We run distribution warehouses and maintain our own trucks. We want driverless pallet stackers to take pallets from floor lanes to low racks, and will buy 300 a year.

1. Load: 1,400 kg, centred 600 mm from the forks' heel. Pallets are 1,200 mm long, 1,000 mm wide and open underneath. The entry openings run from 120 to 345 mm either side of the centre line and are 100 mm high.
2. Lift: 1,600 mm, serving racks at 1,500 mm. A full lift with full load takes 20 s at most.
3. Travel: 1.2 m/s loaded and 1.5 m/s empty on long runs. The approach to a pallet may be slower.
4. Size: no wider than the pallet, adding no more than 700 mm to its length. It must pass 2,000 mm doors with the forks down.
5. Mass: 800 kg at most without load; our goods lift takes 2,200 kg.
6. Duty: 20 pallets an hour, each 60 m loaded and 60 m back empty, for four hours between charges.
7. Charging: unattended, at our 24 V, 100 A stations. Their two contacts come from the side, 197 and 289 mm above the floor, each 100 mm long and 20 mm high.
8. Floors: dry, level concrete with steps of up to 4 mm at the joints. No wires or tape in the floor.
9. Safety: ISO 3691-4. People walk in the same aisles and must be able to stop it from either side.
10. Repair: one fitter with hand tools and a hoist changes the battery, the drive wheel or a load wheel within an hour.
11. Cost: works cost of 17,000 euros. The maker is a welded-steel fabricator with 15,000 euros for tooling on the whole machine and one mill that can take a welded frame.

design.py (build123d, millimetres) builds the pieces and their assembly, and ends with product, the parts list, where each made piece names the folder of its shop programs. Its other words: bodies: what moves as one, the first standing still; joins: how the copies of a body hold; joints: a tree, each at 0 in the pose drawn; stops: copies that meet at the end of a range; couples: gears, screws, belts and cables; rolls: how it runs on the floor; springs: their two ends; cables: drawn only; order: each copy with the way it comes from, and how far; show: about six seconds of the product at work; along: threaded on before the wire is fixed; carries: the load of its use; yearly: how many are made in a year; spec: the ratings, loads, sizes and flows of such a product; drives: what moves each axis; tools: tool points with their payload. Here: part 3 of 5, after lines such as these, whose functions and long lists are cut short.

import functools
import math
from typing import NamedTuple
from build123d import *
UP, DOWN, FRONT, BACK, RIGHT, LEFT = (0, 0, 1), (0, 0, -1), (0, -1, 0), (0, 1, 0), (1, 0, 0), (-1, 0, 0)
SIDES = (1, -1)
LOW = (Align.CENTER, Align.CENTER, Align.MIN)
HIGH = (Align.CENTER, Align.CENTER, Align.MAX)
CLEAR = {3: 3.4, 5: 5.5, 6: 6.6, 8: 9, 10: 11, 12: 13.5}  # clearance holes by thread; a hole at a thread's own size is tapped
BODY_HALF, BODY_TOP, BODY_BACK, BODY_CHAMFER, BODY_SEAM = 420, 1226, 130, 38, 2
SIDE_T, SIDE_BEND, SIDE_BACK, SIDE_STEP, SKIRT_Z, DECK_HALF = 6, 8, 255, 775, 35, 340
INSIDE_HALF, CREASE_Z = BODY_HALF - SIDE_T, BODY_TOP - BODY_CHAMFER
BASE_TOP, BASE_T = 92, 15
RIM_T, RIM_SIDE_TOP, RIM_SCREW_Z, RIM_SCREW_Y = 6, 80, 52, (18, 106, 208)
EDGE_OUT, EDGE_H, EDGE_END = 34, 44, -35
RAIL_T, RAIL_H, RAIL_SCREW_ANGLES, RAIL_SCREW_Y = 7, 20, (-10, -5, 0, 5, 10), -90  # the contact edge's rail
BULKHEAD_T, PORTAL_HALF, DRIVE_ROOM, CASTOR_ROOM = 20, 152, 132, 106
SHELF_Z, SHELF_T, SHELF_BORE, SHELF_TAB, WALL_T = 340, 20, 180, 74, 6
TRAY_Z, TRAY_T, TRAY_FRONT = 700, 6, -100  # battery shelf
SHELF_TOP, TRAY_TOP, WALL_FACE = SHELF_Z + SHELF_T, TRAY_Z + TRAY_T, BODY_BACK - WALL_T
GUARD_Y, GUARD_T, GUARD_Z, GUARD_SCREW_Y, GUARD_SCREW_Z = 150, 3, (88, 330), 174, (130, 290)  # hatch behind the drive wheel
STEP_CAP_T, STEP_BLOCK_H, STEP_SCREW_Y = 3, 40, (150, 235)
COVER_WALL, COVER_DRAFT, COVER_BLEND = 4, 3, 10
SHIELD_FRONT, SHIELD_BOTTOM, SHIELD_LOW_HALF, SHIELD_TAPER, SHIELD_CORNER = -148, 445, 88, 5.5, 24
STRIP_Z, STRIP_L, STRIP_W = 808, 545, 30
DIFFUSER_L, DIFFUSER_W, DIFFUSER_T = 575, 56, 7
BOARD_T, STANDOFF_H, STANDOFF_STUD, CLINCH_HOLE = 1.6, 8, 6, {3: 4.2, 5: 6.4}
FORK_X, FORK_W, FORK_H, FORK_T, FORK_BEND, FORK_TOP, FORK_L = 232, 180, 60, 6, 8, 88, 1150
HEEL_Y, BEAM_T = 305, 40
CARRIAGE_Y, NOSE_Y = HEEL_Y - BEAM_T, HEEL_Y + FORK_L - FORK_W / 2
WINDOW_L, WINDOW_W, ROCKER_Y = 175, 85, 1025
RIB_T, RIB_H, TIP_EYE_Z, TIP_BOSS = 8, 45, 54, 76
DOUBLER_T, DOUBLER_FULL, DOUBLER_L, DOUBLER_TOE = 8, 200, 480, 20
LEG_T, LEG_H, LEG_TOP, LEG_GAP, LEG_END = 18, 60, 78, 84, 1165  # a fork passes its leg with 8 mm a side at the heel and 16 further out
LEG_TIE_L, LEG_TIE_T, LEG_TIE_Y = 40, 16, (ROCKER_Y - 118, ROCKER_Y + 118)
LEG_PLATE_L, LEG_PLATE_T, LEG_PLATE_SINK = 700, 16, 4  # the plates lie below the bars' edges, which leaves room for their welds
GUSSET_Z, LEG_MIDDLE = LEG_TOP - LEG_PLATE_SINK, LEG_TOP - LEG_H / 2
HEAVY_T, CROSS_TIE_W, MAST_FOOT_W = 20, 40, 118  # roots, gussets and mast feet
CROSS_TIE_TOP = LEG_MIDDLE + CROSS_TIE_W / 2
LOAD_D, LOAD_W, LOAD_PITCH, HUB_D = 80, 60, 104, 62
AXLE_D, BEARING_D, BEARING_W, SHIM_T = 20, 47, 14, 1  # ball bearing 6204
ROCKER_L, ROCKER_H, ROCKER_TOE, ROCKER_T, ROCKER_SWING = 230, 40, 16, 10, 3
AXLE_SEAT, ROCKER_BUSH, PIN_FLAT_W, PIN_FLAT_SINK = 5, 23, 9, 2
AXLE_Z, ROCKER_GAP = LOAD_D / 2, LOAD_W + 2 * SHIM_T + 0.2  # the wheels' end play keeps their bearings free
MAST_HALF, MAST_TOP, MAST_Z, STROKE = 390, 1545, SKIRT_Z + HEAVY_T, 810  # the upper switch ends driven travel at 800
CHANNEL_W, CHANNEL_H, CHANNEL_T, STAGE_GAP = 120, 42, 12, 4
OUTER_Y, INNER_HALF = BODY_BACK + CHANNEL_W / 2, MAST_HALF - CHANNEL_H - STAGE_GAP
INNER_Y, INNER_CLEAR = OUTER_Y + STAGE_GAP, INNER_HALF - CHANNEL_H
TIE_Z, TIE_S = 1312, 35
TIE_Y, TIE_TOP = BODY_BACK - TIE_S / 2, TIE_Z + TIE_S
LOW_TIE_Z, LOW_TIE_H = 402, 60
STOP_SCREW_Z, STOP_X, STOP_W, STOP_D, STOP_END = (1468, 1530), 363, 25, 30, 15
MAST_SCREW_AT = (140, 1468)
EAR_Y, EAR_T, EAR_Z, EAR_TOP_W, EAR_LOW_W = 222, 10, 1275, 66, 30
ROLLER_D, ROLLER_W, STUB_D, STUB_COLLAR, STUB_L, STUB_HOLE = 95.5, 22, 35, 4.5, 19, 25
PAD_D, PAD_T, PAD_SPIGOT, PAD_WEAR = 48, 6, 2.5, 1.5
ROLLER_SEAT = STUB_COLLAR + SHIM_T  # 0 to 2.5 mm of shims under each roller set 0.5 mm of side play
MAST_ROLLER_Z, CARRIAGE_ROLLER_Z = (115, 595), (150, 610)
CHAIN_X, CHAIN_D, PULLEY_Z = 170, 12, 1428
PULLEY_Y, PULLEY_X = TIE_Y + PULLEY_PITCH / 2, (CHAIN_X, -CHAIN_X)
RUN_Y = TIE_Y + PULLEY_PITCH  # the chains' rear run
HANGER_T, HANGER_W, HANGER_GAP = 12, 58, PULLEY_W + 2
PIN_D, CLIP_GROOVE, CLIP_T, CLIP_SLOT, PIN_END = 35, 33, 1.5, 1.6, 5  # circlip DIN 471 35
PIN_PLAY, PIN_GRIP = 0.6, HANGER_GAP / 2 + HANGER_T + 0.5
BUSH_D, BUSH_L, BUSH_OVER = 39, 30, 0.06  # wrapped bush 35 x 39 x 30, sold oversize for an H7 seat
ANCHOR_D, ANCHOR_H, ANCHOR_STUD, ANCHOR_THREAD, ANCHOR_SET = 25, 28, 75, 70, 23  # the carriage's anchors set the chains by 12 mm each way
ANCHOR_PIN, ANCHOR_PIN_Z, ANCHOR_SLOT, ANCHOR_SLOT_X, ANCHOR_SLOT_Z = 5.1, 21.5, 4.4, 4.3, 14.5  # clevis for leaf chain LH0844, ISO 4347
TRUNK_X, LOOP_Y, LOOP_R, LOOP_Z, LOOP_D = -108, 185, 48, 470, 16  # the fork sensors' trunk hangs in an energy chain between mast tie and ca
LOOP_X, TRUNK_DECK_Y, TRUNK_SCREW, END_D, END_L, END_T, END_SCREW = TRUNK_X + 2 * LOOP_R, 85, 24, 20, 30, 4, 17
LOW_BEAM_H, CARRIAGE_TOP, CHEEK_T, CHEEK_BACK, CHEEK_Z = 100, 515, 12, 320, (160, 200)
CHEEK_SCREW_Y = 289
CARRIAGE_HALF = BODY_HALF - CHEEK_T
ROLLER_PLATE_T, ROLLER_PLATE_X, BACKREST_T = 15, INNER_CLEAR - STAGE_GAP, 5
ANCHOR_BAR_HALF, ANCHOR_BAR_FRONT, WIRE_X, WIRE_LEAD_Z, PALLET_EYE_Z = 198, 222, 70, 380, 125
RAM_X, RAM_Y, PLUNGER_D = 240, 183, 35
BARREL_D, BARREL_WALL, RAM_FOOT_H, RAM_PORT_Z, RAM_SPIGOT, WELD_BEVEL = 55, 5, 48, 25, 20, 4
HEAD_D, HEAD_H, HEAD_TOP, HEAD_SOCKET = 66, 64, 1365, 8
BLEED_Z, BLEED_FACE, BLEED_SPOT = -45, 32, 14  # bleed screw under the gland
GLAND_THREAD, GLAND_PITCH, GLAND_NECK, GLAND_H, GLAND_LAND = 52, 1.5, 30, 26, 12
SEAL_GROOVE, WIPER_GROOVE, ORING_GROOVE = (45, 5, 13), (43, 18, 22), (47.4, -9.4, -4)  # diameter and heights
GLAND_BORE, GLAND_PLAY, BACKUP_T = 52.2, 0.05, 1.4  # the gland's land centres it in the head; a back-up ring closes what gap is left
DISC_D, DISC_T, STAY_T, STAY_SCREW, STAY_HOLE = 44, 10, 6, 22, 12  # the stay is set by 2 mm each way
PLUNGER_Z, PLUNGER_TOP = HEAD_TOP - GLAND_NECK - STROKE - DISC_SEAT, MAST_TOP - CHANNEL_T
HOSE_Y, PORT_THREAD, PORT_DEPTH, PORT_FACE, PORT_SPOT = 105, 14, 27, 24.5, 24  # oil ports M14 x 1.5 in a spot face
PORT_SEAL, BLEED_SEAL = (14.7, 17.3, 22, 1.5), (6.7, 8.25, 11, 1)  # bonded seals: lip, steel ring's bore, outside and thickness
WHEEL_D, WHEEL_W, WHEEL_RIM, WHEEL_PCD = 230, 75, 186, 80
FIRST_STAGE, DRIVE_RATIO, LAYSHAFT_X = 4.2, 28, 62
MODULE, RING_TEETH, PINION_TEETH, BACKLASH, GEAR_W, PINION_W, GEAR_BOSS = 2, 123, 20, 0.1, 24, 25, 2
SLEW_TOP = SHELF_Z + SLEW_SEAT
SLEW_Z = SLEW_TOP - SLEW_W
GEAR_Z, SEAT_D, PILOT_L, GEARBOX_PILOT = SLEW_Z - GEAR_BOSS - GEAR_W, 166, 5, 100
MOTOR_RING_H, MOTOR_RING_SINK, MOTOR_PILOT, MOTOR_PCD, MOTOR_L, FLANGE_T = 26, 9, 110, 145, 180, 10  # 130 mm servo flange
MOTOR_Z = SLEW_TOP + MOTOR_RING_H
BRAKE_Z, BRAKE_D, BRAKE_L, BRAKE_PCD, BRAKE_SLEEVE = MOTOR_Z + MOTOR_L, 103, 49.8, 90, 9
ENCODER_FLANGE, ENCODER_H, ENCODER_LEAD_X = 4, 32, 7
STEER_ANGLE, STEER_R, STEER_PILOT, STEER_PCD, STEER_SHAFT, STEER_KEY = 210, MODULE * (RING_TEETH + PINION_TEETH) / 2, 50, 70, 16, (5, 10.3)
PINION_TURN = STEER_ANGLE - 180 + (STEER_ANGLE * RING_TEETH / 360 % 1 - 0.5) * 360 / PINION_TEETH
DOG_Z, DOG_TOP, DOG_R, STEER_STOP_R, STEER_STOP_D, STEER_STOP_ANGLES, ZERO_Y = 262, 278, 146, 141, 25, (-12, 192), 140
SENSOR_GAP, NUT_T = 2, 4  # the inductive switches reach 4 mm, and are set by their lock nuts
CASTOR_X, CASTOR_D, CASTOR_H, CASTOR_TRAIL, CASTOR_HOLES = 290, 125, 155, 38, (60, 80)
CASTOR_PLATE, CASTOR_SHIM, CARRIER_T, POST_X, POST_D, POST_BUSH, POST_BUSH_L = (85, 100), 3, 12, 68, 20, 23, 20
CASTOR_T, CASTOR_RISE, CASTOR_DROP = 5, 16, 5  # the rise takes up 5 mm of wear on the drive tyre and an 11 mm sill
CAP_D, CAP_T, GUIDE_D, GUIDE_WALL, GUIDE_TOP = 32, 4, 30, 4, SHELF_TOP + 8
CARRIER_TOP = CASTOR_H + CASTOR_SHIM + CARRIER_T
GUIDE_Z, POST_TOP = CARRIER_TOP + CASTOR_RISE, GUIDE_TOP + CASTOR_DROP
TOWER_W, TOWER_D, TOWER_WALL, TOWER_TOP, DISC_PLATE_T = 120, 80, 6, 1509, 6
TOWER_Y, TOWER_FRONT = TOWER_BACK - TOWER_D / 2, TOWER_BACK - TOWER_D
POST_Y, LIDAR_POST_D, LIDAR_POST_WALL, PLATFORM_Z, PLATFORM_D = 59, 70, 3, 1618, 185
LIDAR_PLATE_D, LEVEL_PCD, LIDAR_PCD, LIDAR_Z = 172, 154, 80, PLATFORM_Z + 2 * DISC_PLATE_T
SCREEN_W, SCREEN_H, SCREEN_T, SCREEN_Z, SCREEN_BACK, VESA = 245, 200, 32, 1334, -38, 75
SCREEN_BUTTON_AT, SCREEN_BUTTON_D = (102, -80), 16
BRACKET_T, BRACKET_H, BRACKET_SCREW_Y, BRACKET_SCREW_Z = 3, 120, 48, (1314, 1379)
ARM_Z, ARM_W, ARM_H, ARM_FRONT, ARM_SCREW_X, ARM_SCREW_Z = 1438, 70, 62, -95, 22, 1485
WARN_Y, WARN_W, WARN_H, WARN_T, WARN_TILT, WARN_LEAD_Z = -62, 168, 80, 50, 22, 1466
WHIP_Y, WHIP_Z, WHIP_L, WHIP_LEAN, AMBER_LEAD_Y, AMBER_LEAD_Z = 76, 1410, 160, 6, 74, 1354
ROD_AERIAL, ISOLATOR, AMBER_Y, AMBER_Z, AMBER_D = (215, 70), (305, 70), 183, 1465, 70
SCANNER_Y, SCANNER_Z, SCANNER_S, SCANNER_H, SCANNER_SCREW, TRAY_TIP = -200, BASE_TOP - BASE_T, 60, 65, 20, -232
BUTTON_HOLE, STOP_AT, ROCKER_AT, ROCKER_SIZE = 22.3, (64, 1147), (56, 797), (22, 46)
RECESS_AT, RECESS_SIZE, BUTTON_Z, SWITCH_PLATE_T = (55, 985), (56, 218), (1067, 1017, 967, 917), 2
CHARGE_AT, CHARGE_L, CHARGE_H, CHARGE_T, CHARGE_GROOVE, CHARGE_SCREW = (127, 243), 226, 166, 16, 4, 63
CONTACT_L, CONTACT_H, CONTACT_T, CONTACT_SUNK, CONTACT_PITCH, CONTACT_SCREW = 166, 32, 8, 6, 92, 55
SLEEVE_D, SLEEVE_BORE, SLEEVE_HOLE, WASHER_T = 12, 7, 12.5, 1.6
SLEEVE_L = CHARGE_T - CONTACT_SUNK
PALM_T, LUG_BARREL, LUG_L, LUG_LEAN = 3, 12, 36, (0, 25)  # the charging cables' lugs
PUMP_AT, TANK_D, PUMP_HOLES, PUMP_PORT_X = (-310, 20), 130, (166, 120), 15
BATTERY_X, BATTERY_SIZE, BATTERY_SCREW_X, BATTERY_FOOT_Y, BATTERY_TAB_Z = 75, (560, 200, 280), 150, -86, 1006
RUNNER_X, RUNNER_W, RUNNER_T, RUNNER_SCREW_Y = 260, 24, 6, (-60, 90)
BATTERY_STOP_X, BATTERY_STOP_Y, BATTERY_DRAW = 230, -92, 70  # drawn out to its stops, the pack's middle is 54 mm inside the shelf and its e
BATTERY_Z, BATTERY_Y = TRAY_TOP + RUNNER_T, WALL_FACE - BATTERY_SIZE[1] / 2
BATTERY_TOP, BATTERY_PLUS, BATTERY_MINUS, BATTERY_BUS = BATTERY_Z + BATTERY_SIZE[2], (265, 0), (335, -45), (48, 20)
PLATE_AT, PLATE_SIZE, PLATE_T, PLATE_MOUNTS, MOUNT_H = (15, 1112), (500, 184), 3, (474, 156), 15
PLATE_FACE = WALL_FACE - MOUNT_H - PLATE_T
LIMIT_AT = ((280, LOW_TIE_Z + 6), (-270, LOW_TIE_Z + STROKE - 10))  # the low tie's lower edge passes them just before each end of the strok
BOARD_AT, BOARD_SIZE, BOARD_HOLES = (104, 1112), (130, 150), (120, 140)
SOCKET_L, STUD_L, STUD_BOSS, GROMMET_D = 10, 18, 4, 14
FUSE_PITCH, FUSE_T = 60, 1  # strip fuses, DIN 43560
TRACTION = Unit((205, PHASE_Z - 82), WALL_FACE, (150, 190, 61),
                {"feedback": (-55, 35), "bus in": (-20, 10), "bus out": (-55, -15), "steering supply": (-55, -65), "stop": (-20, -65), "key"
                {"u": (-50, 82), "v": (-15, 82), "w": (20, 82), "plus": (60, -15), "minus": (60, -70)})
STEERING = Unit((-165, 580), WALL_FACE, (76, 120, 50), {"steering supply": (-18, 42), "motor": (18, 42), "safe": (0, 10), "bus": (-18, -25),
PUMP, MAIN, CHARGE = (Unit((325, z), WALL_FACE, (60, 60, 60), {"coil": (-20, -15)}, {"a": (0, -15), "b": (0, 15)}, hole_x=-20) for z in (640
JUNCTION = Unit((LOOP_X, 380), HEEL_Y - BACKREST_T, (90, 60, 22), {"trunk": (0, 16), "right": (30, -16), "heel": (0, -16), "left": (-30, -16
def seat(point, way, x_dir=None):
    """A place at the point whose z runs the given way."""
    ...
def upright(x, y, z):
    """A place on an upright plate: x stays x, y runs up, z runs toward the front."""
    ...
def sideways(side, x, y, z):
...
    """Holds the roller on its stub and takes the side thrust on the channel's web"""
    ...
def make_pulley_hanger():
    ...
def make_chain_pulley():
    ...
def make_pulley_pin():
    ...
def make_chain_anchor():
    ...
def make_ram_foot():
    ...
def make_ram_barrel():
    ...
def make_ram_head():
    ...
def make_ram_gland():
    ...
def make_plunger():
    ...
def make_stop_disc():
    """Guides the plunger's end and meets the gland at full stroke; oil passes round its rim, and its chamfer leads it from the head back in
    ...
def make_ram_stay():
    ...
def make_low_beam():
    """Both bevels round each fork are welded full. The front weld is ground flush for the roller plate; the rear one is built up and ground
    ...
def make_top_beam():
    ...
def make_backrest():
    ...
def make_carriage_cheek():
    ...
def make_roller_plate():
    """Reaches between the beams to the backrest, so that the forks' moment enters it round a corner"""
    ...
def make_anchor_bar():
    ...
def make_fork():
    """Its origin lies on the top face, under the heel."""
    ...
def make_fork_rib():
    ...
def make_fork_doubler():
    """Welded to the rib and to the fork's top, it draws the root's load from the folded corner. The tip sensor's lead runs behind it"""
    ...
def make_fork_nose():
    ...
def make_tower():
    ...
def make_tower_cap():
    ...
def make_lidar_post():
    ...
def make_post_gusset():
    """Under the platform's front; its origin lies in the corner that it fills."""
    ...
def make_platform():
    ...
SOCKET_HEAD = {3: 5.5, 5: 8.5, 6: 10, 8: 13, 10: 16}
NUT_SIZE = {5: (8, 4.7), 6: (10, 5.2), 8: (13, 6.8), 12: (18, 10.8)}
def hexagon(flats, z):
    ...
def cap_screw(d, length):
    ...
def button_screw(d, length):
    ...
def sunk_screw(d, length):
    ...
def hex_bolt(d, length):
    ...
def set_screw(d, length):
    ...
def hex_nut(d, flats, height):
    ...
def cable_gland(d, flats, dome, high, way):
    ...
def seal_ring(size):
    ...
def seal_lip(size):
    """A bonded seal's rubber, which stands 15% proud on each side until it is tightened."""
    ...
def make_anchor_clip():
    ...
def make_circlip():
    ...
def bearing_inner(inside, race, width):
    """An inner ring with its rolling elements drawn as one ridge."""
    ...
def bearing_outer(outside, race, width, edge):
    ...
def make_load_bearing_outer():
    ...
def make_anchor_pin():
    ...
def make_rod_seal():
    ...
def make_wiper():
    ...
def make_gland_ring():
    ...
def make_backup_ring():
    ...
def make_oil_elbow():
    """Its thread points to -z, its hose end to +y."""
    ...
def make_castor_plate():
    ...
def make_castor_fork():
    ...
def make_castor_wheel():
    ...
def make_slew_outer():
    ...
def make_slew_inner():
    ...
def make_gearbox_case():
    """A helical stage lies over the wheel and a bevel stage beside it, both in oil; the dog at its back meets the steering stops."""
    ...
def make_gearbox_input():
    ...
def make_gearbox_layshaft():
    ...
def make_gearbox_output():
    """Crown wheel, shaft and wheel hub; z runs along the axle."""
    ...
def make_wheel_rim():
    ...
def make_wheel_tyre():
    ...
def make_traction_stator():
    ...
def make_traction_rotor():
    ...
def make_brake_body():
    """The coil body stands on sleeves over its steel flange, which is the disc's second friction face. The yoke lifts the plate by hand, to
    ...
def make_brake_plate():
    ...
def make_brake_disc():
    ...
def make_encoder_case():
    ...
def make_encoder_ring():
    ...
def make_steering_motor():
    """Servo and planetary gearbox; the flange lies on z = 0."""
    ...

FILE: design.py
def make_steering_shaft():
    """Planet carrier and keyed shaft; its end lies on z = 0."""
    carrier = SHELF_TOP - GEAR_Z + 20
    with BuildPart() as shaft:
        revolve(half_section((0, 0), (STEER_SHAFT - 1, 0), (STEER_SHAFT, 0.5), (STEER_SHAFT, GEAR_W), (22, GEAR_W), (22, carrier + 0.1), (45, carrier + 0.1), (45, carrier + 11.9), (0, carrier + 11.9)), Axis.Z)
        pad(0, STEER_KEY[1] - 0.3, -STEER_KEY[0] / 2, STEER_KEY[0] / 2, 2, GEAR_W - 2)
        bore(5, (0, 0, 0), UP, 13)
    return shaft.part


# Power, control and sensors

def make_power_unit():
    """Tank below the flange, valve block and motor above it"""
    with BuildPart() as unit:
        with BuildSketch():
            window(-PUMP_HOLES[0] / 2 - 12, PUMP_HOLES[0] / 2 + 12, -PUMP_HOLES[1] / 2 - 12, 98, 8)
            circles(CLEAR[6], grid(PUMP_HOLES))
        extrude(amount=FLANGE_T)
        pad(-66, 66, -66, 98, FLANGE_T, 70)
        revolve(half_section((0, -300), (TANK_D - 24, -300), (TANK_D, -288), (TANK_D, 0), (0, 0)), Axis.Z)
        revolve(half_section((0, 70), (100, 70), (100, 82), (125, 90), (125, 275), (112, 294), (0, 294)), Axis.Z)
        for s in SIDES:
            boss(8, (s * 15, 0, 294), UP, STUD_L)
            boss(17, (s * PUMP_PORT_X, HOSE_Y - PUMP_AT[1], 0), DOWN, 25)
        boss(36, (25, -66, 42), FRONT, 42)  # proportional lowering valve
        boss(22, (-30, -66, 42), FRONT, 26)  # relief valve
        boss(30, (0, 0, -45), FRONT, TANK_D / 2 + 22)  # filler and breather
    return unit.part


def make_battery():
    (w, deep, high), front = BATTERY_SIZE, WALL_FACE - BATTERY_SIZE[1]
    cleat = BATTERY_STOP_Y + SOCKET_HEAD[5] / 2 + BATTERY_DRAW
    with BuildPart() as pack:
        pad(-w / 2, w / 2, front, WALL_FACE, 0, high)
        fillet(pack.edges().filter_by(Axis.Z), 6)
        pad(-BATTERY_STOP_X - 10, BATTERY_STOP_X + 10, cleat, cleat + 12, 1.5 - RUNNER_T, 0)  # meets the stop screws' heads
        for s in SIDES:
            x, end = s * BATTERY_SCREW_X, s * RUNNER_X
            pad(end - RUNNER_W / 2, end + RUNNER_W / 2, BATTERY_FOOT_Y - 11, front, 0, 6)
            pad(x - 30, x + 30, WALL_FACE - 6, WALL_FACE, high, BATTERY_TAB_Z - BATTERY_Z + 11)
            bore(CLEAR[6], (end, BATTERY_FOOT_Y, 0), UP, 6)
            bore(CLEAR[6], (x, WALL_FACE, BATTERY_TAB_Z - BATTERY_Z), FRONT, 6)
            pad(x - 50, x + 50, front, front + 25, 40, 65, Mode.SUBTRACT)  # grips with a lip, low enough not to tip it
            pad(x - 50, x + 50, front + 4, front + 25, 65, 85, Mode.SUBTRACT)
            pad(end - 3, end + 3, BATTERY_Y - 18, BATTERY_Y + 18, high, high + 30)  # lifting eyes
            bore(18, (end - 3, BATTERY_Y, high + 13), RIGHT, 6)
        for x, y in (BATTERY_PLUS, BATTERY_MINUS):
            boss(22, (x - BATTERY_X, y, high), UP, STUD_BOSS)
            boss(8, (x - BATTERY_X, y, high), UP, STUD_L)
        boss(13, (BATTERY_BUS[0] - BATTERY_X, BATTERY_BUS[1], high), UP, SOCKET_L)
        pad(52, 88, front - 16, front, 180, 228)  # socket for a hand charger, which wakes a flat pack
    return pack.part


def cased_unit(unit, ribs=0):
    """A case on its fixing flange, with keyed sockets and M8 studs on its face"""
    w, h, deep = unit.size
    with BuildPart() as case:
        with BuildSketch():
            RectangleRounded(w, h + 28, 4)
            circles(CLEAR[5], unit.holes())
        extrude(amount=unit.flange)
        with BuildSketch():
            RectangleRounded(w, h, 6)
        extrude(amount=deep)
        if ribs:
            with BuildSketch(Plane.XY.offset(deep)):
                with GridLocations(7, 0, ribs, 1):
                    Rectangle(3.5, h / 3)
            extrude(amount=-8, mode=Mode.SUBTRACT)
        for name, (x, y) in unit.sockets.items():
            boss(18 if name in ("motor", "steering supply") else 13, (x, y, deep), UP, SOCKET_L)
        for x, y in unit.studs.values():
            boss(16, (x, y, deep), UP, STUD_BOSS)
            boss(8, (x, y, deep), UP, STUD_L)
    return case.part


def make_strip_fuse():
    """Its holes lie at the origin and FUSE_PITCH along y"""
    with BuildPart() as fuse:
        with BuildSketch():
            with Locations((0, FUSE_PITCH / 2)):
                SlotCenterToCenter(FUSE_PITCH, 20, rotation=90)
            circles(CLEAR[8], [(0, 0), (0, FUSE_PITCH)])
        extrude(amount=FUSE_T)
        pad(-11, 11, 14, FUSE_PITCH - 14, 0, 9)
    return fuse.part


def make_charging_lug():
    """Its barrel, in a shrunk sleeve, points along y"""
    with BuildPart() as lug:
        with BuildSketch():
            Circle(7)
            window(-7, 7, 0, 14)
            circles(6.4, [(0, 0)])
        extrude(amount=PALM_T)
        boss(LUG_BARREL, (0, LUG_L, LUG_BARREL / 2), FRONT, LUG_L - 12)
    return lug.part


def make_chain_end():
    """An energy chain's end link, with the trunk's strain relief; drawn round"""
    with BuildPart() as end:
        with BuildSketch():
            RectangleRounded(2 * END_SCREW + 14, END_D + 4, 4)
            circles(CLEAR[5], [(s * END_SCREW, 0) for s in SIDES])
        extrude(amount=END_T)
        boss(END_D, (0, 0, 0), DOWN, END_L)
        Hole(9 / 2)
    return end.part


def make_grommet():
    return turned((8.5, -10), (GROMMET_D - 1, -10), (GROMMET_D + 0.4, -9), (GROMMET_D + 0.4, 0), (19, 0), (18, 2), (8.5, 2))


def make_rubber_mount():
    with BuildPart() as mount:
        Cylinder(10, MOUNT_H, align=LOW)
        boss(5, (0, 0, 0), DOWN, 6)
        bore(5, (0, 0, MOUNT_H), DOWN, 9)
    return mount.part


def barrel_sensor(thread, length):
    """Threaded all along, so that it can be set; its face lies on z = 0 and looks toward -z"""
    with BuildPart() as sensor:
        Cylinder(thread / 2, length, align=LOW)
    return sensor.part


def make_wire_end():
    with BuildPart() as end:
        extrude(hexagon(8, 0), 12)
        boss(5, (0, 0, 0), DOWN, 8)
    return end.part


def make_height_encoder():
    with BuildPart() as encoder:
        with BuildSketch():
            RectangleRounded(96, 36, 4)
            circles(CLEAR[5], [(s * 40, 0) for s in SIDES])
        extrude(amount=6)
        pad(-32, 32, -18, 18, 6, 80)
        boss(10, (0, RUN_Y - SIDE_BACK + CROSS_TIE_W / 2, 80), UP, 12)
        boss(44, (0, -18, 44), FRONT, 26)
    return encoder.part


def make_lidar_body():
    with BuildPart() as body:
        with BuildSketch():
            RectangleRounded(100, 100, 26)
        extrude(amount=54)
        chamfer(body.edges().group_by(Axis.Z)[-1], 2)
        pad(-18, 18, -50, -49, 30, 46, Mode.SUBTRACT)  # status display
        for x, y in ring(LIDAR_PCD, 3, 90):
            bore(6, (x, y, 0), UP, 14)
    return body.part


def make_lidar_window():
    return turned((0, 54), (68, 54), (72, 78), (64, 110), (0, 110))


def make_lidar_cap():
    return turned((0, 110), (94, 110), (95, 114), (86, 120), (0, 121))


def make_scanner_body():
    with BuildPart() as body:
        with BuildSketch():
            RectangleRounded(SCANNER_S, SCANNER_S, 22)
        extrude(amount=34)
        for s in SIDES:
            bore(5, (s * SCANNER_SCREW, 0, 0), UP, 12)
    return body.part


def make_scanner_window():
    return turned((0, 34), (56, 34), (50, SCANNER_H - 2), (46, SCANNER_H), (0, SCANNER_H))


def make_screen_case():
    with BuildPart() as case:
        with BuildSketch():
            RectangleRounded(SCREEN_W, SCREEN_H, 6)
        extrude(amount=SCREEN_T)
        chamfer(case.edges().group_by(Axis.Z)[-1], 2)
        pad(-110.5, 110.5, -68.5, 80.5, SCREEN_T - 2, SCREEN_T, Mode.SUBTRACT)
        for x, y in grid((VESA, VESA)):
            bore(5, (x, y, 0), UP, 10)
    return case.part


def make_screen_glass():
    with BuildPart() as glass:
        with BuildSketch(Plane.XY.offset(SCREEN_T)):
            with Locations((0, 6)):
                Rectangle(218, 146)
        extrude(amount=-2)
    return glass.part


def make_screen_button():
    d, t = SCREEN_BUTTON_D, SCREEN_T
    return turned((0, t), (d, t), (d, t + 1), (d - 2, t + 2), (d - 4, t + 2), (d - 4, t + 1), (0, t + 1))


WARN_FACE = Plane((0, -14, 12), x_dir=RIGHT, z_dir=Vector(FRONT).rotate(Axis.X, WARN_TILT))


def make_warning_lamp():
    """A finned half moon, tilted toward the floor on its foot."""
    rise = WARN_H - 34
    radius = (WARN_W ** 2 / 4 + rise ** 2) / (2 * rise)
    with BuildPart() as lamp:
        with BuildSketch(WARN_FACE):
            with BuildLine():
                Polyline((WARN_W / 2, 34), (WARN_W / 2 - 8, 0), (8 - WARN_W / 2, 0), (-WARN_W / 2, 34))
                ThreePointArc((-WARN_W / 2, 34), (0, WARN_H), (WARN_W / 2, 34))
            make_face()
            with Locations((0, WARN_H - radius)):
                with PolarLocations(radius, 21, 30, 120, endpoint=True):
                    Rectangle(24, 4, mode=Mode.SUBTRACT)
        extrude(amount=-WARN_T)
        pad(-32, 32, -12, 26, 0, 32)
        for s in SIDES:
            bore(5, (s * ARM_SCREW_X, 0, 0), UP, 10)
    return lamp.part


def make_warning_lens():
    with BuildPart() as lens:
        with BuildSketch(WARN_FACE):
            SlotArc(Edge.make_three_point_arc((-62, 20), (0, 34), (62, 20)), 24)
        extrude(amount=7)
    return lens.part


def make_amber_base():
    return turned((0, -10), (10, -10), (10, 0), (AMBER_D + 2, 0), (AMBER_D + 2, 24), (0, 24))


def make_amber_lens():
    with BuildPart() as lens:
        with Locations((0, 0, 24)):
            Cylinder(AMBER_D / 2, 28, align=LOW)
        fillet(lens.edges().group_by(Axis.Z)[-1], 20)
    return lens.part


def make_whip_aerial():
    """Its stud points to -z; the whip rises along y from the knuckle."""
    way = Vector(0, *polar(1, WHIP_LEAN))
    with BuildPart() as aerial:
        boss(6, (0, 0, 0), DOWN, 6)
        boss(11, (0, 0, 0), UP, 30)
        boss(9, (0, 0, 23), way, 45)
        boss(5, (0, 0, 23), way, WHIP_L)
    return aerial.part


def make_rod_aerial():
    return turned((0, -12), (12, -12), (12, 0), (24, 0), (24, 8), (17, 10), (16, 156), (11, 160), (0, 160))


def panel_barrel(bezel, high, depth=45):
    """The body of a 22 mm panel device: bezel, M22 thread and contact block."""
    return [(0, -depth), (19, -depth), (19, -16), (22, -16), (22, 0), (bezel, 0), (bezel, high - 1), (bezel - 2, high)]


def make_push_button():
    return turned(*panel_barrel(28, 5), (20, 5), (20, 7), (0, 8))


def make_selector():
    with BuildPart() as switch:
        revolve(half_section(*panel_barrel(29, 8), (0, 8)), Axis.Z)
        with BuildSketch(Plane.XY.offset(8)):
            SlotOverall(27, 7, rotation=60)
        extrude(amount=16)
    return switch.part


def make_key_switch():
    with BuildPart() as switch:
        revolve(half_section(*panel_barrel(29, 8), (16, 8), (16, 12), (0, 12)), Axis.Z)
        with BuildSketch(Plane.YZ):
            window(-4, 4, 10, 26)
            window(-12, 12, 22, 44, 7)
            circles(5, [(0, 38)])
        extrude(amount=1.2, both=True)
    return switch.part


def make_stop_body():
    return turned(*panel_barrel(47, 7), (36, 7), (36, 2), (0, 2))


def make_stop_head():
    return turned((0, 2), (33, 2), (33, 8), (27, 11), (0, 12))


def make_isolator_body():
    """It comes up through the deck, whose underside lies on z = 0"""
    with BuildPart() as body:
        Box(56, 56, 55, align=HIGH)
        boss(22, (0, 0, 0), UP, SIDE_T + 12)
        bore(10, (0, 0, SIDE_T + 12), DOWN, 20)
        for s in SIDES:
            boss(8, (s * 15, 0, -55), DOWN, STUD_L)
    return body.part


def make_isolator_knob():
    return turned((0, -14), (10, -14), (10, 0), (40, 0), (44, 24), (56, 28), (57, 38), (50, 42), (0, 43))


def make_rocker_switch():
    w, h = ROCKER_SIZE
    with BuildPart() as switch:
        Box(w, h, 30, align=HIGH)
        Box(w + 4, h + 4, 2, align=LOW)
        with BuildSketch(Plane.YZ):
            Polygon((4 - h / 2, 2), (h / 2 - 4, 2), (h / 2 - 4, 8), (0, 4), align=None)
        extrude(amount=w / 2 - 3, both=True)
    return switch.part


EDGE_SECTION = Plane((-BODY_HALF - RIM_T, EDGE_END, 0), x_dir=LEFT, z_dir=BACK)


def rail_section(mode):
    window(0, RAIL_T, RIM_SCREW_Z - SKIRT_Z - RAIL_H / 2, RIM_SCREW_Z - SKIRT_Z + RAIL_H / 2, mode=mode)


def edge_lead_way():
    """Through rail and rubber into the switching chamber"""
    bore(EDGE_LEAD_HOLE, (BODY_HALF, EDGE_LEAD_Y, RIM_SCREW_Z - SKIRT_Z), RIGHT, RIM_T + EDGE_OUT - 15)


def make_contact_edge():
    """A hollow rubber profile with a contact strip, bent round the nose."""
    with BuildPart() as edge:
        with BuildSketch(EDGE_SECTION):
            with Locations((EDGE_OUT - 17, 17)):
                Circle(17)
            window(0, EDGE_OUT - 17, 0, 34)
            window(0, 9, 0, EDGE_H)
            circles(18, [(EDGE_OUT - 15, 17)])
            rail_section(Mode.SUBTRACT)
        sweep(path=nose_line(-RIM_T, EDGE_END))
        edge_lead_way()
    return edge.part

def make_edge_rail():
    with BuildPart() as rail:
        with BuildSketch(EDGE_SECTION):
            rail_section(Mode.ADD)
        sweep(path=nose_line(-RIM_T, EDGE_END))
        with Locations(*RAIL_SCREWS):
            Cylinder(5 / 2, RIM_T + RAIL_T + 1, align=HIGH, mode=Mode.SUBTRACT)
        edge_lead_way()
    return rail.part


# Places of repeated parts

RAMS = [Pos(s * RAM_X, RAM_Y, 0) for s in SIDES]
CASTORS = [Pos(s * CASTOR_X, 0, CASTOR_H) for s in SIDES]
LOAD_WHEELS = [sideways(1, s * FORK_X, ROCKER_Y + k * LOAD_PITCH / 2, AXLE_Z) for s in SIDES for k in SIDES]
LOAD_BEARINGS = [wheel * seat((0, 0, k * (LOAD_W / 2 - BEARING_W)), (0, 0, k)) for wheel in LOAD_WHEELS for k in SIDES]
LEG_BARS = [s * FORK_X + k * (LEG_GAP + LEG_T) / 2 for s in SIDES for k in SIDES]
ROCKER_PLATES = [Pos(s * FORK_X, 0, 0) * sideways(k, ROCKER_GAP / 2, ROCKER_Y, AXLE_Z) for s in SIDES for k in SIDES]
STUBS = [sideways(s, x, y, z) for x, y, heights in ((INNER_HALF, OUTER_Y, MAST_ROLLER_Z), (ROLLER_PLATE_X, INNER_Y, CARRIAGE_ROLLER_Z)) for s in SIDES for z in heights]
PULLEYS = [sideways(1, x, PULLEY_Y, PULLEY_Z) for x in PULLEY_X]
ANCHORS = [Pos(s * CHAIN_X, y, z) for y, z in ((TIE_Y, TIE_TOP), (RUN_Y, CARRIAGE_TOP + ANCHOR_SET)) for s in SIDES]
PORTS = [upright(s * RAM_X, RAM_Y - PORT_FACE, SHELF_TOP + RAM_PORT_Z) for s in SIDES]
BLEEDS = [seat((s * RAM_X, RAM_Y + BLEED_FACE, HEAD_TOP + BLEED_Z), BACK) for s in SIDES]
STAY_SCREWS = [Pos(s * RAM_X + k * STAY_SCREW, TIE_Y, TIE_TOP + STAY_T) for s in SIDES for k in SIDES]
LIGHT_L, LIMIT_L, ZERO_L = 50, 40, 88  # the sensors' lengths
LIGHT_EYES = [(FORK_X, NOSE_Y + FORK_W / 2 - 2, TIP_EYE_Z), (-FORK_X, NOSE_Y + FORK_W / 2 - 2, TIP_EYE_Z), (0, HEEL_Y - 2, PALLET_EYE_Z)]
LIMIT_Y, ZERO_Z = INNER_Y - CHANNEL_W / 2 - SENSOR_GAP, DOG_TOP + SENSOR_GAP
AXLE = sideways(1, 0, 0, WHEEL_D / 2)
STEER_MOTOR = Pos(*STEER_AT, SHELF_TOP) * Rot(0, 0, STEER_ANGLE)
STEER_END = Pos(*STEER_AT, GEAR_Z) * Rot(0, 0, PINION_TURN)
PINION = STEER_END * Pos(0, 0, GEAR_W - PINION_W)
ENCODER = Pos(0, 0, BRAKE_Z + BRAKE_L + 2)
SCREEN = upright(0, SCREEN_BACK, SCREEN_Z)
LIDAR = Pos(0, POST_Y, LIDAR_Z)
WARNING = Pos(0, WARN_Y, ARM_Z + BRACKET_T)
CHARGER = sideways(1, BODY_HALF, *CHARGE_AT)
CONTACTS = [CHARGER * Pos(0, s * CONTACT_PITCH / 2, CHARGE_T - CONTACT_SUNK) for s in SIDES]
CONTACT_BACKS = [sideways(1, BODY_HALF, y, z) for y, z in CONTACT_SCREWS]
BUTTONS = [sideways(1, INSIDE_HALF, RECESS_AT[0], z) for z in BUTTON_Z]
STOPS = [sideways(s, BODY_HALF, *STOP_AT) for s in SIDES]
STRIP_Y = SHIELD_FRONT + COVER_WALL
STRIP = upright(0, STRIP_Y + DIFFUSER_T + STANDOFF_H + BOARD_T, STRIP_Z)
BOARD = upright(BOARD_AT[0], PLATE_FACE - STANDOFF_H, BOARD_AT[1])
GROMMETS = [upright(WIRE_X, WALL_FACE, WIRE_LEAD_Z), upright(0, TOWER_FRONT, SCREEN_Z), Pos(TRUNK_X, TRUNK_DECK_Y, BODY_TOP),
            *[sideways(s, TOWER_W / 2, AMBER_LEAD_Y, AMBER_LEAD_Z) for s in SIDES], upright(0, TOWER_FRONT - BRACKET_T, WARN_LEAD_Z)]
CROSS_TIE_Y = SIDE_BACK - CROSS_TIE_W / 2
UNDERSIDE = Rot(180, 0, 0)
CHAIN_ENDS = [Pos(TRUNK_X, LOOP_Y, TIE_TOP + STAY_T), Pos(LOOP_X, LOOP_Y, CARRIAGE_TOP)]
SPACERS = [place * UNDERSIDE * Pos(0, 0, WASHER_T + k * SLEEVE_L) for k in (0, 1) for place in CONTACT_BACKS[2:]]
TERMINALS = [(unit, name) for unit in (TRACTION, MAIN, PUMP, CHARGE) for name in unit.studs]
FUSED = {(unit.at, name): count for unit, name, count in ((PUMP, "a", 1), (MAIN, "b", 2), (MAIN, "a", 1), (CHARGE, "b", 1), (TRACTION, "plus", 1))}  # strip fuses under a terminal's nut
CHARGING_LUGS = [place * Pos(0, 0, SLEEVE_L) * Rot(0, 0, 180 - lean) for place, lean in zip(SPACERS[2:], LUG_LEAN)]


def on_wall(unit):
    return upright(unit.at[0], unit.face, unit.at[1])


def on_stud(unit, name, fuses=0):
    """On a stud's shoulder, over so many fuses."""
    return on_wall(unit) * Pos(*unit.studs[name], unit.size[2] + STUD_BOSS + fuses * FUSE_T)


def unit_screws(*units):
    return [on_wall(unit) * Pos(x, y, unit.flange) for unit in units for x, y in unit.holes()]


if __name__ == "__main__":
    bulkhead, leg_bar, leg_tie, hanger, fork, nose = make_bulkhead(), make_leg_bar(), make_leg_tie(), make_pulley_hanger(), make_fork(), make_fork_nose()
    bush, stub, contactor = washer(BUSH_D + BUSH_OVER, PIN_D + 0.05, BUSH_L), make_roller_stub(), cased_unit(MAIN)
    assembly = Compound(children=[
        Pos(0, 0, BASE_TOP - BASE_T) * make_base_plate(),  # Base plate-1
        *[Pos(0, BODY_BACK - BULKHEAD_T / 2, 0) * Rot(0, 0, turn) * bulkhead for turn in (0, 180)],  # Bulkhead
        *[Pos(x, BODY_BACK, LEG_MIDDLE) * leg_bar for x in LEG_BARS],  # Leg bar
        *[Pos(s * FORK_X, y, LEG_TOP - LEG_TIE_T) * leg_tie for s in SIDES for y in LEG_TIE_Y],  # Leg tie
        *[Pos(s * FORK_X, (BODY_BACK + SIDE_BACK) / 2, LEG_MIDDLE - HEAVY_T / 2) * make_leg_root() for s in SIDES],  # Leg root
        *[Pos(s * FORK_X, BODY_BACK + LEG_PLATE_L / 2, z) * make_leg_plate() for s in SIDES for z in (GUSSET_Z - LEG_PLATE_T, LEG_TOP - LEG_H + LEG_PLATE_SINK)],  # Leg plate
        *[Pos(s * RAM_X, BODY_BACK, GUSSET_Z) * make_leg_gusset() for s in SIDES],  # Leg gusset
        *[Pos(s * (FORK_X + LEG_GAP / 2 + LEG_T + MAST_FOOT_W / 2), (BODY_BACK + SIDE_BACK) / 2, SKIRT_Z) * make_mast_foot() for s in SIDES],  # Mast foot
        Pos(0, CROSS_TIE_Y, CROSS_TIE_TOP) * make_cross_tie(),  # Cross tie-1
        Pos(0, GUARD_Y, GUARD_Z[0]) * make_gear_guard(),  # Gear guard-1
        *[seat((s * (RAM_X - HEAVY_T / 2 - GUARD_T), GUARD_SCREW_Y, z), (-s, 0, 0)) * cap_screw(6, 12) for s in SIDES for z in GUARD_SCREW_Z],  # Guard screw
        Pos(0, 0, SHELF_Z) * make_drive_shelf(),  # Drive shelf-1
        *[Pos(x, y, DOG_Z) * make_steering_stop() for x, y in STEER_STOPS],  # Steering stop
        Pos(0, BODY_BACK, 0) * make_rear_wall(),  # Rear wall-1
        Pos(0, 0, TRAY_Z) * make_battery_shelf(),  # Battery shelf-1
        Pos(BODY_HALF, 0, 0) * make_side_plate_right(),  # Side plate right-1
        Pos(-BODY_HALF, 0, 0) * make_side_plate_left(),  # Side plate left-1
        sideways(1, INSIDE_HALF - SWITCH_PLATE_T, *RECESS_AT) * make_switch_plate(),  # Switch plate-1
        Pos(0, 0, BODY_TOP - SIDE_T) * make_deck(),  # Deck-1
        Pos(MAST_HALF, OUTER_Y, MAST_Z) * make_outer_channel_right(),  # Outer channel right-1
        Pos(-MAST_HALF, OUTER_Y, MAST_Z) * make_outer_channel_left(),  # Outer channel left-1
        *[Pos(s * (INSIDE_HALF + MAST_HALF) / 2, OUTER_Y, SIDE_STEP - STEP_CAP_T) * make_step_block() for s in SIDES],  # Step block
        *[Pos(s * (INSIDE_HALF + MAST_HALF) / 2, OUTER_Y, SIDE_STEP - STEP_CAP_T) * make_step_cap() for s in SIDES],  # Step cap
        *[Pos(s * (INSIDE_HALF + MAST_HALF) / 2, y, SIDE_STEP) * cap_screw(5, 12) for s in SIDES for y in STEP_SCREW_Y],  # Step screw
        Pos(0, TIE_Y, TIE_Z) * make_mast_tie(),  # Mast tie-1
        *[Rot(0, 0, turn) * Pos(MAST_HALF, s * (EAR_Y + EAR_T / 2), EAR_Z) * make_mast_ear() for s, turn in zip(SIDES, (0, 180))],  # Mast ear
        *[Pos(s * STOP_X, BODY_BACK + CHANNEL_T, STOP_SCREW_Z[0]) * make_mast_stop() for s in SIDES],  # Mast stop
        *[upright(s * STOP_X, BODY_BACK, z) * button_screw(10, 25) for s in SIDES for z in STOP_SCREW_Z],  # Mast stop screw
        *[sideways(s, MAST_HALF, *MAST_SCREW_AT) * button_screw(5, 8) for s in SIDES],  # Mast screw
        Pos(0, TOWER_Y, BODY_TOP) * make_tower(),  # Tower-1
        Pos(0, TOWER_Y, TOWER_TOP) * make_tower_cap(),  # Tower cap-1
        Pos(0, POST_Y, TOWER_TOP + DISC_PLATE_T) * make_lidar_post(),  # Lidar post-1
        Pos(0, POST_Y, PLATFORM_Z) * make_platform(),  # Platform-1
        Pos(0, POST_Y - LIDAR_POST_D / 2, PLATFORM_Z) * make_post_gusset(),  # Post gusset-1

        *[place * make_rocker_plate() for place in ROCKER_PLATES],  # Rocker plate
        *[place * washer(ROCKER_BUSH + BUSH_OVER, AXLE_D + 0.02, ROCKER_T) for place in ROCKER_PLATES],  # Rocker bush
        *[sideways(s, FORK_X, ROCKER_Y, AXLE_Z) * make_rocker_pin() for s in SIDES],  # Rocker pin
        *[Pos(x, ROCKER_Y, AXLE_Z + AXLE_D / 2 - PIN_FLAT_SINK + 20) * set_screw(8, 20) for x in LEG_BARS],  # Rocker set screw
        *[wheel * make_load_axle() for wheel in LOAD_WHEELS],  # Load axle
        *[wheel * seat((0, 0, k * (ROCKER_GAP / 2 + ROCKER_T - 0.04)), (0, 0, k)) * sunk_screw(6, 16) for wheel in LOAD_WHEELS for k in SIDES],  # Axle screw
        *[wheel * make_load_hub() for wheel in LOAD_WHEELS],  # Load hub
        *[wheel * make_load_tyre() for wheel in LOAD_WHEELS],  # Load tyre
        *[place * washer(28.6, AXLE_D, BEARING_W) for place in LOAD_BEARINGS],  # Load bearing inner
        *[place * make_load_bearing_outer() for place in LOAD_BEARINGS],  # Load bearing outer
        *[place * Pos(0, 0, BEARING_W) * washer(28, AXLE_D + 0.1, SHIM_T) for place in LOAD_BEARINGS],  # Shim

        *[place * Pos(0, 0, CASTOR_SHIM) * make_castor_carrier() for place in CASTORS],  # Castor carrier
        *[place * make_castor_shim() for place in CASTORS],  # Castor shim
        *[Pos(x, y, CARRIER_TOP) * make_castor_post() for x, y in POSTS],  # Castor post
        *[Pos(x, y, CARRIER_TOP - CARRIER_T) * UNDERSIDE * cap_screw(10, 25) for x, y in POSTS],  # Carrier screw
        *[Pos(x, y, CARRIER_TOP) * make_castor_spring() for x, y in POSTS],  # Castor spring
        *[Pos(x, y, GUIDE_Z) * make_post_guide() for x, y in POSTS],  # Post guide
        *[Pos(x, y, z) * washer(POST_BUSH + BUSH_OVER, POST_D + 0.05, POST_BUSH_L) for z in (GUIDE_TOP - POST_BUSH_L, GUIDE_Z) for x, y in POSTS],  # Post bush
        *[Pos(x, y, POST_TOP) * make_post_cap() for x, y in POSTS],  # Post cap
        *[Pos(x, y, POST_TOP + CAP_T) * cap_screw(10, 20) for x, y in POSTS],  # Post screw
        *[place * make_castor_plate() for place in CASTORS],  # Castor plate
        *[place * make_castor_fork() for place in CASTORS],  # Castor fork
        *[place * sideways(1, 0, CASTOR_TRAIL, CASTOR_D / 2 - CASTOR_H) * make_castor_wheel() for place in CASTORS],  # Castor wheel
        *[place * Pos(x, y, -CASTOR_T) * UNDERSIDE * hex_bolt(8, 20) for place in CASTORS for x, y in grid(CASTOR_HOLES)],  # Castor bolt

        Pos(0, 0, SLEW_Z) * make_slew_outer(),  # Slew outer ring-1
        Pos(0, 0, SLEW_Z) * make_slew_inner(),  # Slew inner ring-1
        *[Pos(x, y, SHELF_TOP) * cap_screw(8, 40) for x, y in SLEW_SCREWS],  # Slew screw
        Pos(0, 0, GEAR_Z) * make_ring_gear(),  # Ring gear-1
        Pos(0, 0, SLEW_TOP) * make_motor_ring(),  # Motor ring-1
        *[Pos(x, y, MOTOR_Z - MOTOR_RING_SINK) * cap_screw(8, 90) for x, y in STACK_SCREWS],  # Stack screw
        make_gearbox_case(),  # Gearbox case-1
        make_gearbox_input(),  # Gearbox input-1
        Pos(LAYSHAFT_X, 0, 0) * make_gearbox_layshaft(),  # Gearbox layshaft-1
        AXLE * make_gearbox_output(),  # Gearbox output-1
        AXLE * make_wheel_rim(),  # Drive rim-1
        AXLE * make_wheel_tyre(),  # Drive tyre-1
        *[AXLE * Pos(x, y, -2) * UNDERSIDE * cap_screw(10, 25) for x, y in ring(WHEEL_PCD, 5)],  # Wheel screw
        Pos(0, 0, MOTOR_Z) * make_traction_stator(),  # Traction stator-1
        Pos(0, 0, MOTOR_Z) * make_traction_rotor(),  # Traction rotor-1
        *[Pos(x, y, MOTOR_Z + FLANGE_T) * cap_screw(8, 25) for x, y in MOTOR_SCREWS],  # Motor screw
        Pos(0, 0, BRAKE_Z) * make_brake_body(),  # Brake body-1
        Pos(0, 0, BRAKE_Z) * make_brake_plate(),  # Brake plate-1
        Pos(0, 0, BRAKE_Z) * make_brake_disc(),  # Brake disc-1
        Pos(0, 0, BRAKE_Z + BRAKE_L) * make_encoder_case(),  # Encoder case-1
        ENCODER * make_encoder_ring(),  # Encoder ring-1
        ENCODER * sideways(1, 10 / 2 + 8, 0, 7) * set_screw(5, 8),  # Encoder set screw-1
        *[Pos(x, y, BRAKE_Z + BRAKE_L + ENCODER_FLANGE) * cap_screw(5, 65) for x, y in BRAKE_SCREWS],  # Brake screw
        STEER_MOTOR * make_steering_motor(),  # Steering motor-1
        STEER_END * make_steering_shaft(),  # Steering shaft-1
        PINION * make_steering_pinion(),  # Steering pinion-1
        PINION * UNDERSIDE * make_pinion_cap(),  # Pinion cap-1
        PINION * UNDERSIDE * Pos(0, 0, CAP_T) * button_screw(5, 12),  # Pinion screw-1
        *[Pos(x, y, SHELF_TOP + FLANGE_T) * cap_screw(5, 20) for x, y in STEER_SCREWS],  # Steering screw
        Pos(0, ZERO_Y, ZERO_Z) * barrel_sensor(12, ZERO_L),  # Zero switch-1
        Pos(0, ZERO_Y, SHELF_TOP) * hex_nut(12, 17, NUT_T),  # Switch nut-1

        Pos(INNER_HALF, INNER_Y, MAST_Z) * make_inner_channel_right(),  # Inner channel right-1
        Pos(-INNER_HALF, INNER_Y, MAST_Z) * make_inner_channel_left(),  # Inner channel left-1
        Pos(0, INNER_Y, MAST_TOP) * make_top_tie(),  # Top tie-1
        upright(0, INNER_Y - CHANNEL_W / 2 + CHANNEL_T, LOW_TIE_Z + LOW_TIE_H / 2) * make_low_tie(),  # Low tie-1
        *[pulley * Pos(0, 0, k * (HANGER_GAP + HANGER_T) / 2) * hanger for pulley in PULLEYS for k in SIDES],  # Pulley hanger
        *[pulley * make_chain_pulley() for pulley in PULLEYS],  # Chain pulley
        *[pulley * Pos(0, 0, -BUSH_L / 2) * bush for pulley in PULLEYS],  # Pulley bush
        *[pulley * make_pulley_pin() for pulley in PULLEYS],  # Pulley pin
        *[pulley * Pos(0, 0, k * (PIN_GRIP + CLIP_SLOT / 2) - CLIP_T / 2) * make_circlip() for pulley in PULLEYS for k in SIDES],  # Circlip
        *[pulley * seat((PIN_D / 2 + 10, 0, k * (HANGER_GAP + HANGER_T) / 2), RIGHT) * set_screw(6, 10) for pulley in PULLEYS for k in SIDES],  # Pin set screw
        *[place * stub for place in STUBS],  # Roller stub
        *[place * Pos(0, 0, STUB_COLLAR) * washer(45, STUB_D + 0.1, SHIM_T) for place in STUBS],  # Roller shim
        *[place * Pos(0, 0, ROLLER_SEAT) * bearing_inner(STUB_D, 56, ROLLER_W) for place in STUBS],  # Roller inner
        *[place * Pos(0, 0, ROLLER_SEAT) * bearing_outer(ROLLER_D, 56, ROLLER_W, 2) for place in STUBS],  # Roller outer
        *[place * Pos(0, 0, ROLLER_SEAT + ROLLER_W) * make_thrust_pad() for place in STUBS],  # Thrust pad
        *[place * Pos(0, 0, ROLLER_SEAT + ROLLER_W + PAD_T - PAD_WEAR - 0.04) * sunk_screw(8, 20) for place in STUBS],  # Pad screw
        *[place * make_chain_anchor() for place in ANCHORS],  # Chain anchor
        *[place * sideways(1, ANCHOR_D / 2, 0, ANCHOR_PIN_Z) * make_anchor_pin() for place in ANCHORS],  # Anchor pin
        *[place * sideways(-1, ANCHOR_D / 2 + 0.2, 0, ANCHOR_PIN_Z) * UNDERSIDE * Pos(0, 0, -0.72) * make_anchor_clip() for place in ANCHORS],  # Anchor clip
        *[place * Pos(0, 0, -grip - k * NUT_SIZE[12][1]) * hex_nut(12, *NUT_SIZE[12]) for k in (1, 2) for place, grip in zip(ANCHORS, 2 * [TIE_S] + 2 * [ANCHOR_SET + HEAVY_T])],  # Anchor nut
        *[place * Pos(0, 0, -ANCHOR_SET) * hex_nut(12, *NUT_SIZE[12]) for place in ANCHORS[2:]],  # Anchor nut
        *[Pos(*at) * cable_gland(16, 19, 21.3, 25, 10) for at in ((TRUNK_X, TIE_Y, TIE_TOP), (LOOP_X, RUN_Y, CARRIAGE_TOP))],  # Trunk gland
        Pos(TRUNK_X, TIE_Y, TIE_TOP) * make_trunk_bracket(),  # Trunk bracket-1
        *[Pos(TRUNK_X + s * TRUNK_SCREW, TIE_Y, TIE_TOP + STAY_T) * cap_screw(6, 16) for s in SIDES],  # Trunk screw
        *[place * make_chain_end() for place in CHAIN_ENDS],  # Chain end
        *[place * Pos(s * END_SCREW, 0, END_T) * cap_screw(5, 12) for place in CHAIN_ENDS for s in SIDES],  # Chain end screw

        *[ram * Pos(0, 0, SHELF_TOP) * make_ram_foot() for ram in RAMS],  # Ram foot
        *[ram * Pos(0, 0, SHELF_TOP + RAM_FOOT_H) * make_ram_barrel() for ram in RAMS],  # Ram barrel
        *[ram * Pos(0, 0, HEAD_TOP) * make_ram_head() for ram in RAMS],  # Ram head
        *[ram * Pos(0, 0, HEAD_TOP) * make_ram_gland() for ram in RAMS],  # Ram gland
        *[ram * Pos(0, 0, HEAD_TOP - GLAND_NECK) * bush for ram in RAMS],  # Gland bush
        *[ram * Pos(0, 0, HEAD_TOP + SEAL_GROOVE[1] + 0.5) * make_rod_seal() for ram in RAMS],  # Rod seal
        *[ram * Pos(0, 0, HEAD_TOP + WIPER_GROOVE[1]) * make_wiper() for ram in RAMS],  # Wiper
        *[ram * Pos(0, 0, HEAD_TOP + (sum(ORING_GROOVE[1:]) - BACKUP_T) / 2) * make_gland_ring() for ram in RAMS],  # Gland ring
        *[ram * Pos(0, 0, HEAD_TOP + ORING_GROOVE[2] - BACKUP_T) * make_backup_ring() for ram in RAMS],  # Back-up ring
        *[ram * Pos(0, 0, PLUNGER_Z) * make_plunger() for ram in RAMS],  # Plunger
        *[ram * Pos(0, 0, PLUNGER_Z - DISC_T) * make_stop_disc() for ram in RAMS],  # Stop disc
        *[ram * Pos(0, 0, PLUNGER_Z - DISC_T) * UNDERSIDE * cap_screw(10, 25) for ram in RAMS],  # Disc screw
        *[ram * Pos(0, 0, MAST_TOP) * button_screw(10, 25) for ram in RAMS],  # Plunger screw
        *[ram * Pos(0, 0, TIE_TOP) * make_ram_stay() for ram in RAMS],  # Ram stay
        *[place * washer(21, 8.4, 4) for place in STAY_SCREWS],  # Stay washer
        *[place * Pos(0, 0, 4) * cap_screw(8, 25) for place in STAY_SCREWS],  # Stay screw
        *[place * seal_ring(PORT_SEAL) for place in PORTS],  # Port seal ring
        *[place * seal_lip(PORT_SEAL) for place in PORTS],  # Port seal lip
        *[place * Pos(0, 0, PORT_SEAL[3]) * Rot(0, 0, turn) * make_oil_elbow() for place, turn in zip(PORTS, (90, 0))],  # Oil elbow
        *[place * seal_ring(BLEED_SEAL) for place in BLEEDS],  # Bleed seal ring
        *[place * seal_lip(BLEED_SEAL) for place in BLEEDS],  # Bleed seal lip
        *[place * Pos(0, 0, BLEED_SEAL[3]) * cap_screw(6, 8) for place in BLEEDS],  # Bleed screw

        Pos(0, HEEL_Y - BEAM_T / 2, FORK_TOP) * make_low_beam(),  # Low beam-1
        Pos(0, HEEL_Y - BEAM_T / 2, CARRIAGE_TOP - BEAM_T) * make_top_beam(),  # Top beam-1
        Pos(0, HEEL_Y, 0) * make_backrest(),  # Backrest-1

        *[Pos(s * (CARRIAGE_HALF + CHEEK_T / 2), CARRIAGE_Y, 0) * make_carriage_cheek() for s in SIDES],  # Carriage cheek
        *[Pos(s * (CARRIAGE_HALF + CHEEK_T / 2), CHEEK_SCREW_Y, CARRIAGE_TOP) * cap_screw(6, 12) for s in SIDES],  # Cheek screw
        *[Pos(s * (ROLLER_PLATE_X - ROLLER_PLATE_T / 2), INNER_Y, 0) * make_roller_plate() for s in SIDES],  # Roller plate
        Pos(0, RUN_Y, CARRIAGE_TOP - HEAVY_T) * make_anchor_bar(),  # Anchor bar-1
        *[Pos(s * FORK_X, HEEL_Y, FORK_TOP) * fork for s in SIDES],  # Fork
        *[Pos(s * FORK_X + k * (FORK_W / 2 - FORK_T - RIB_T / 2), (CARRIAGE_Y + NOSE_Y) / 2, FORK_TOP - FORK_H) * make_fork_rib() for s in SIDES for k in SIDES],  # Fork rib
        *[Pos(s * FORK_X + k * (FORK_W / 2 - FORK_T - RIB_T - DOUBLER_T / 2), CARRIAGE_Y, FORK_TOP - FORK_T) * make_fork_doubler() for s in SIDES for k in SIDES],  # Fork doubler
        *[Pos(s * FORK_X, NOSE_Y, FORK_TOP) * nose for s in SIDES],  # Fork nose
        *[upright(*eye) * barrel_sensor(18, LIGHT_L) for eye in LIGHT_EYES],  # Light sensor
        *[upright(x, y, z) * hex_nut(18, 24, NUT_T) for (x, _, z), y in zip(LIGHT_EYES, 2 * [NOSE_Y + TIP_BOSS] + [CARRIAGE_Y])],  # Sensor nut
        Pos(WIRE_X, RUN_Y, CARRIAGE_TOP - HEAVY_T) * UNDERSIDE * make_wire_end(),  # Wire end-1
        on_wall(JUNCTION) * cased_unit(JUNCTION),  # Junction box-1
        *[place * cap_screw(5, 12) for place in unit_screws(JUNCTION)],  # Junction screw
        Pos(WIRE_X, CROSS_TIE_Y, CROSS_TIE_TOP) * make_height_encoder(),  # Height encoder-1
        *[Pos(WIRE_X + s * 40, CROSS_TIE_Y, CROSS_TIE_TOP + 6) * cap_screw(5, 16) for s in SIDES],  # Encoder screw
        *[upright(x, LIMIT_Y, z) * barrel_sensor(12, LIMIT_L) for x, z in LIMIT_AT],  # Limit switch
        *[upright(x, WALL_FACE, z) * hex_nut(12, 17, NUT_T) for x, z in LIMIT_AT],  # Switch nut

        Pos(*PUMP_AT, TRAY_TOP) * make_power_unit(),  # Power unit-1
        *[Pos(x, y, TRAY_TOP + FLANGE_T) * cap_screw(6, 16) for x, y in PUMP_SCREWS],  # Pump screw
        *[Pos(x, 0, TRAY_TOP) * make_battery_runner() for x in RUNNERS],  # Battery runner
        *[Pos(x, y, BATTERY_Z - 0.5) * sunk_screw(5, 12) for x in RUNNERS for y in RUNNER_SCREW_Y],  # Runner screw
        Pos(BATTERY_X, 0, BATTERY_Z) * make_battery(),  # Battery-1
        *[Pos(x, BATTERY_STOP_Y, TRAY_TOP) * cap_screw(5, 8) for x in BATTERY_STOPS],  # Battery stop
        *[Pos(x, BATTERY_FOOT_Y, BATTERY_Z + 6) * cap_screw(6, 20) for x in RUNNERS],  # Battery foot screw
        *[upright(x, WALL_FACE - 6, BATTERY_TAB_Z) * cap_screw(6, 12) for x in BATTERY_SCREWS],  # Battery screw
        on_wall(TRACTION) * cased_unit(TRACTION),  # Traction drive-1
        on_wall(STEERING) * cased_unit(STEERING),  # Steering drive-1
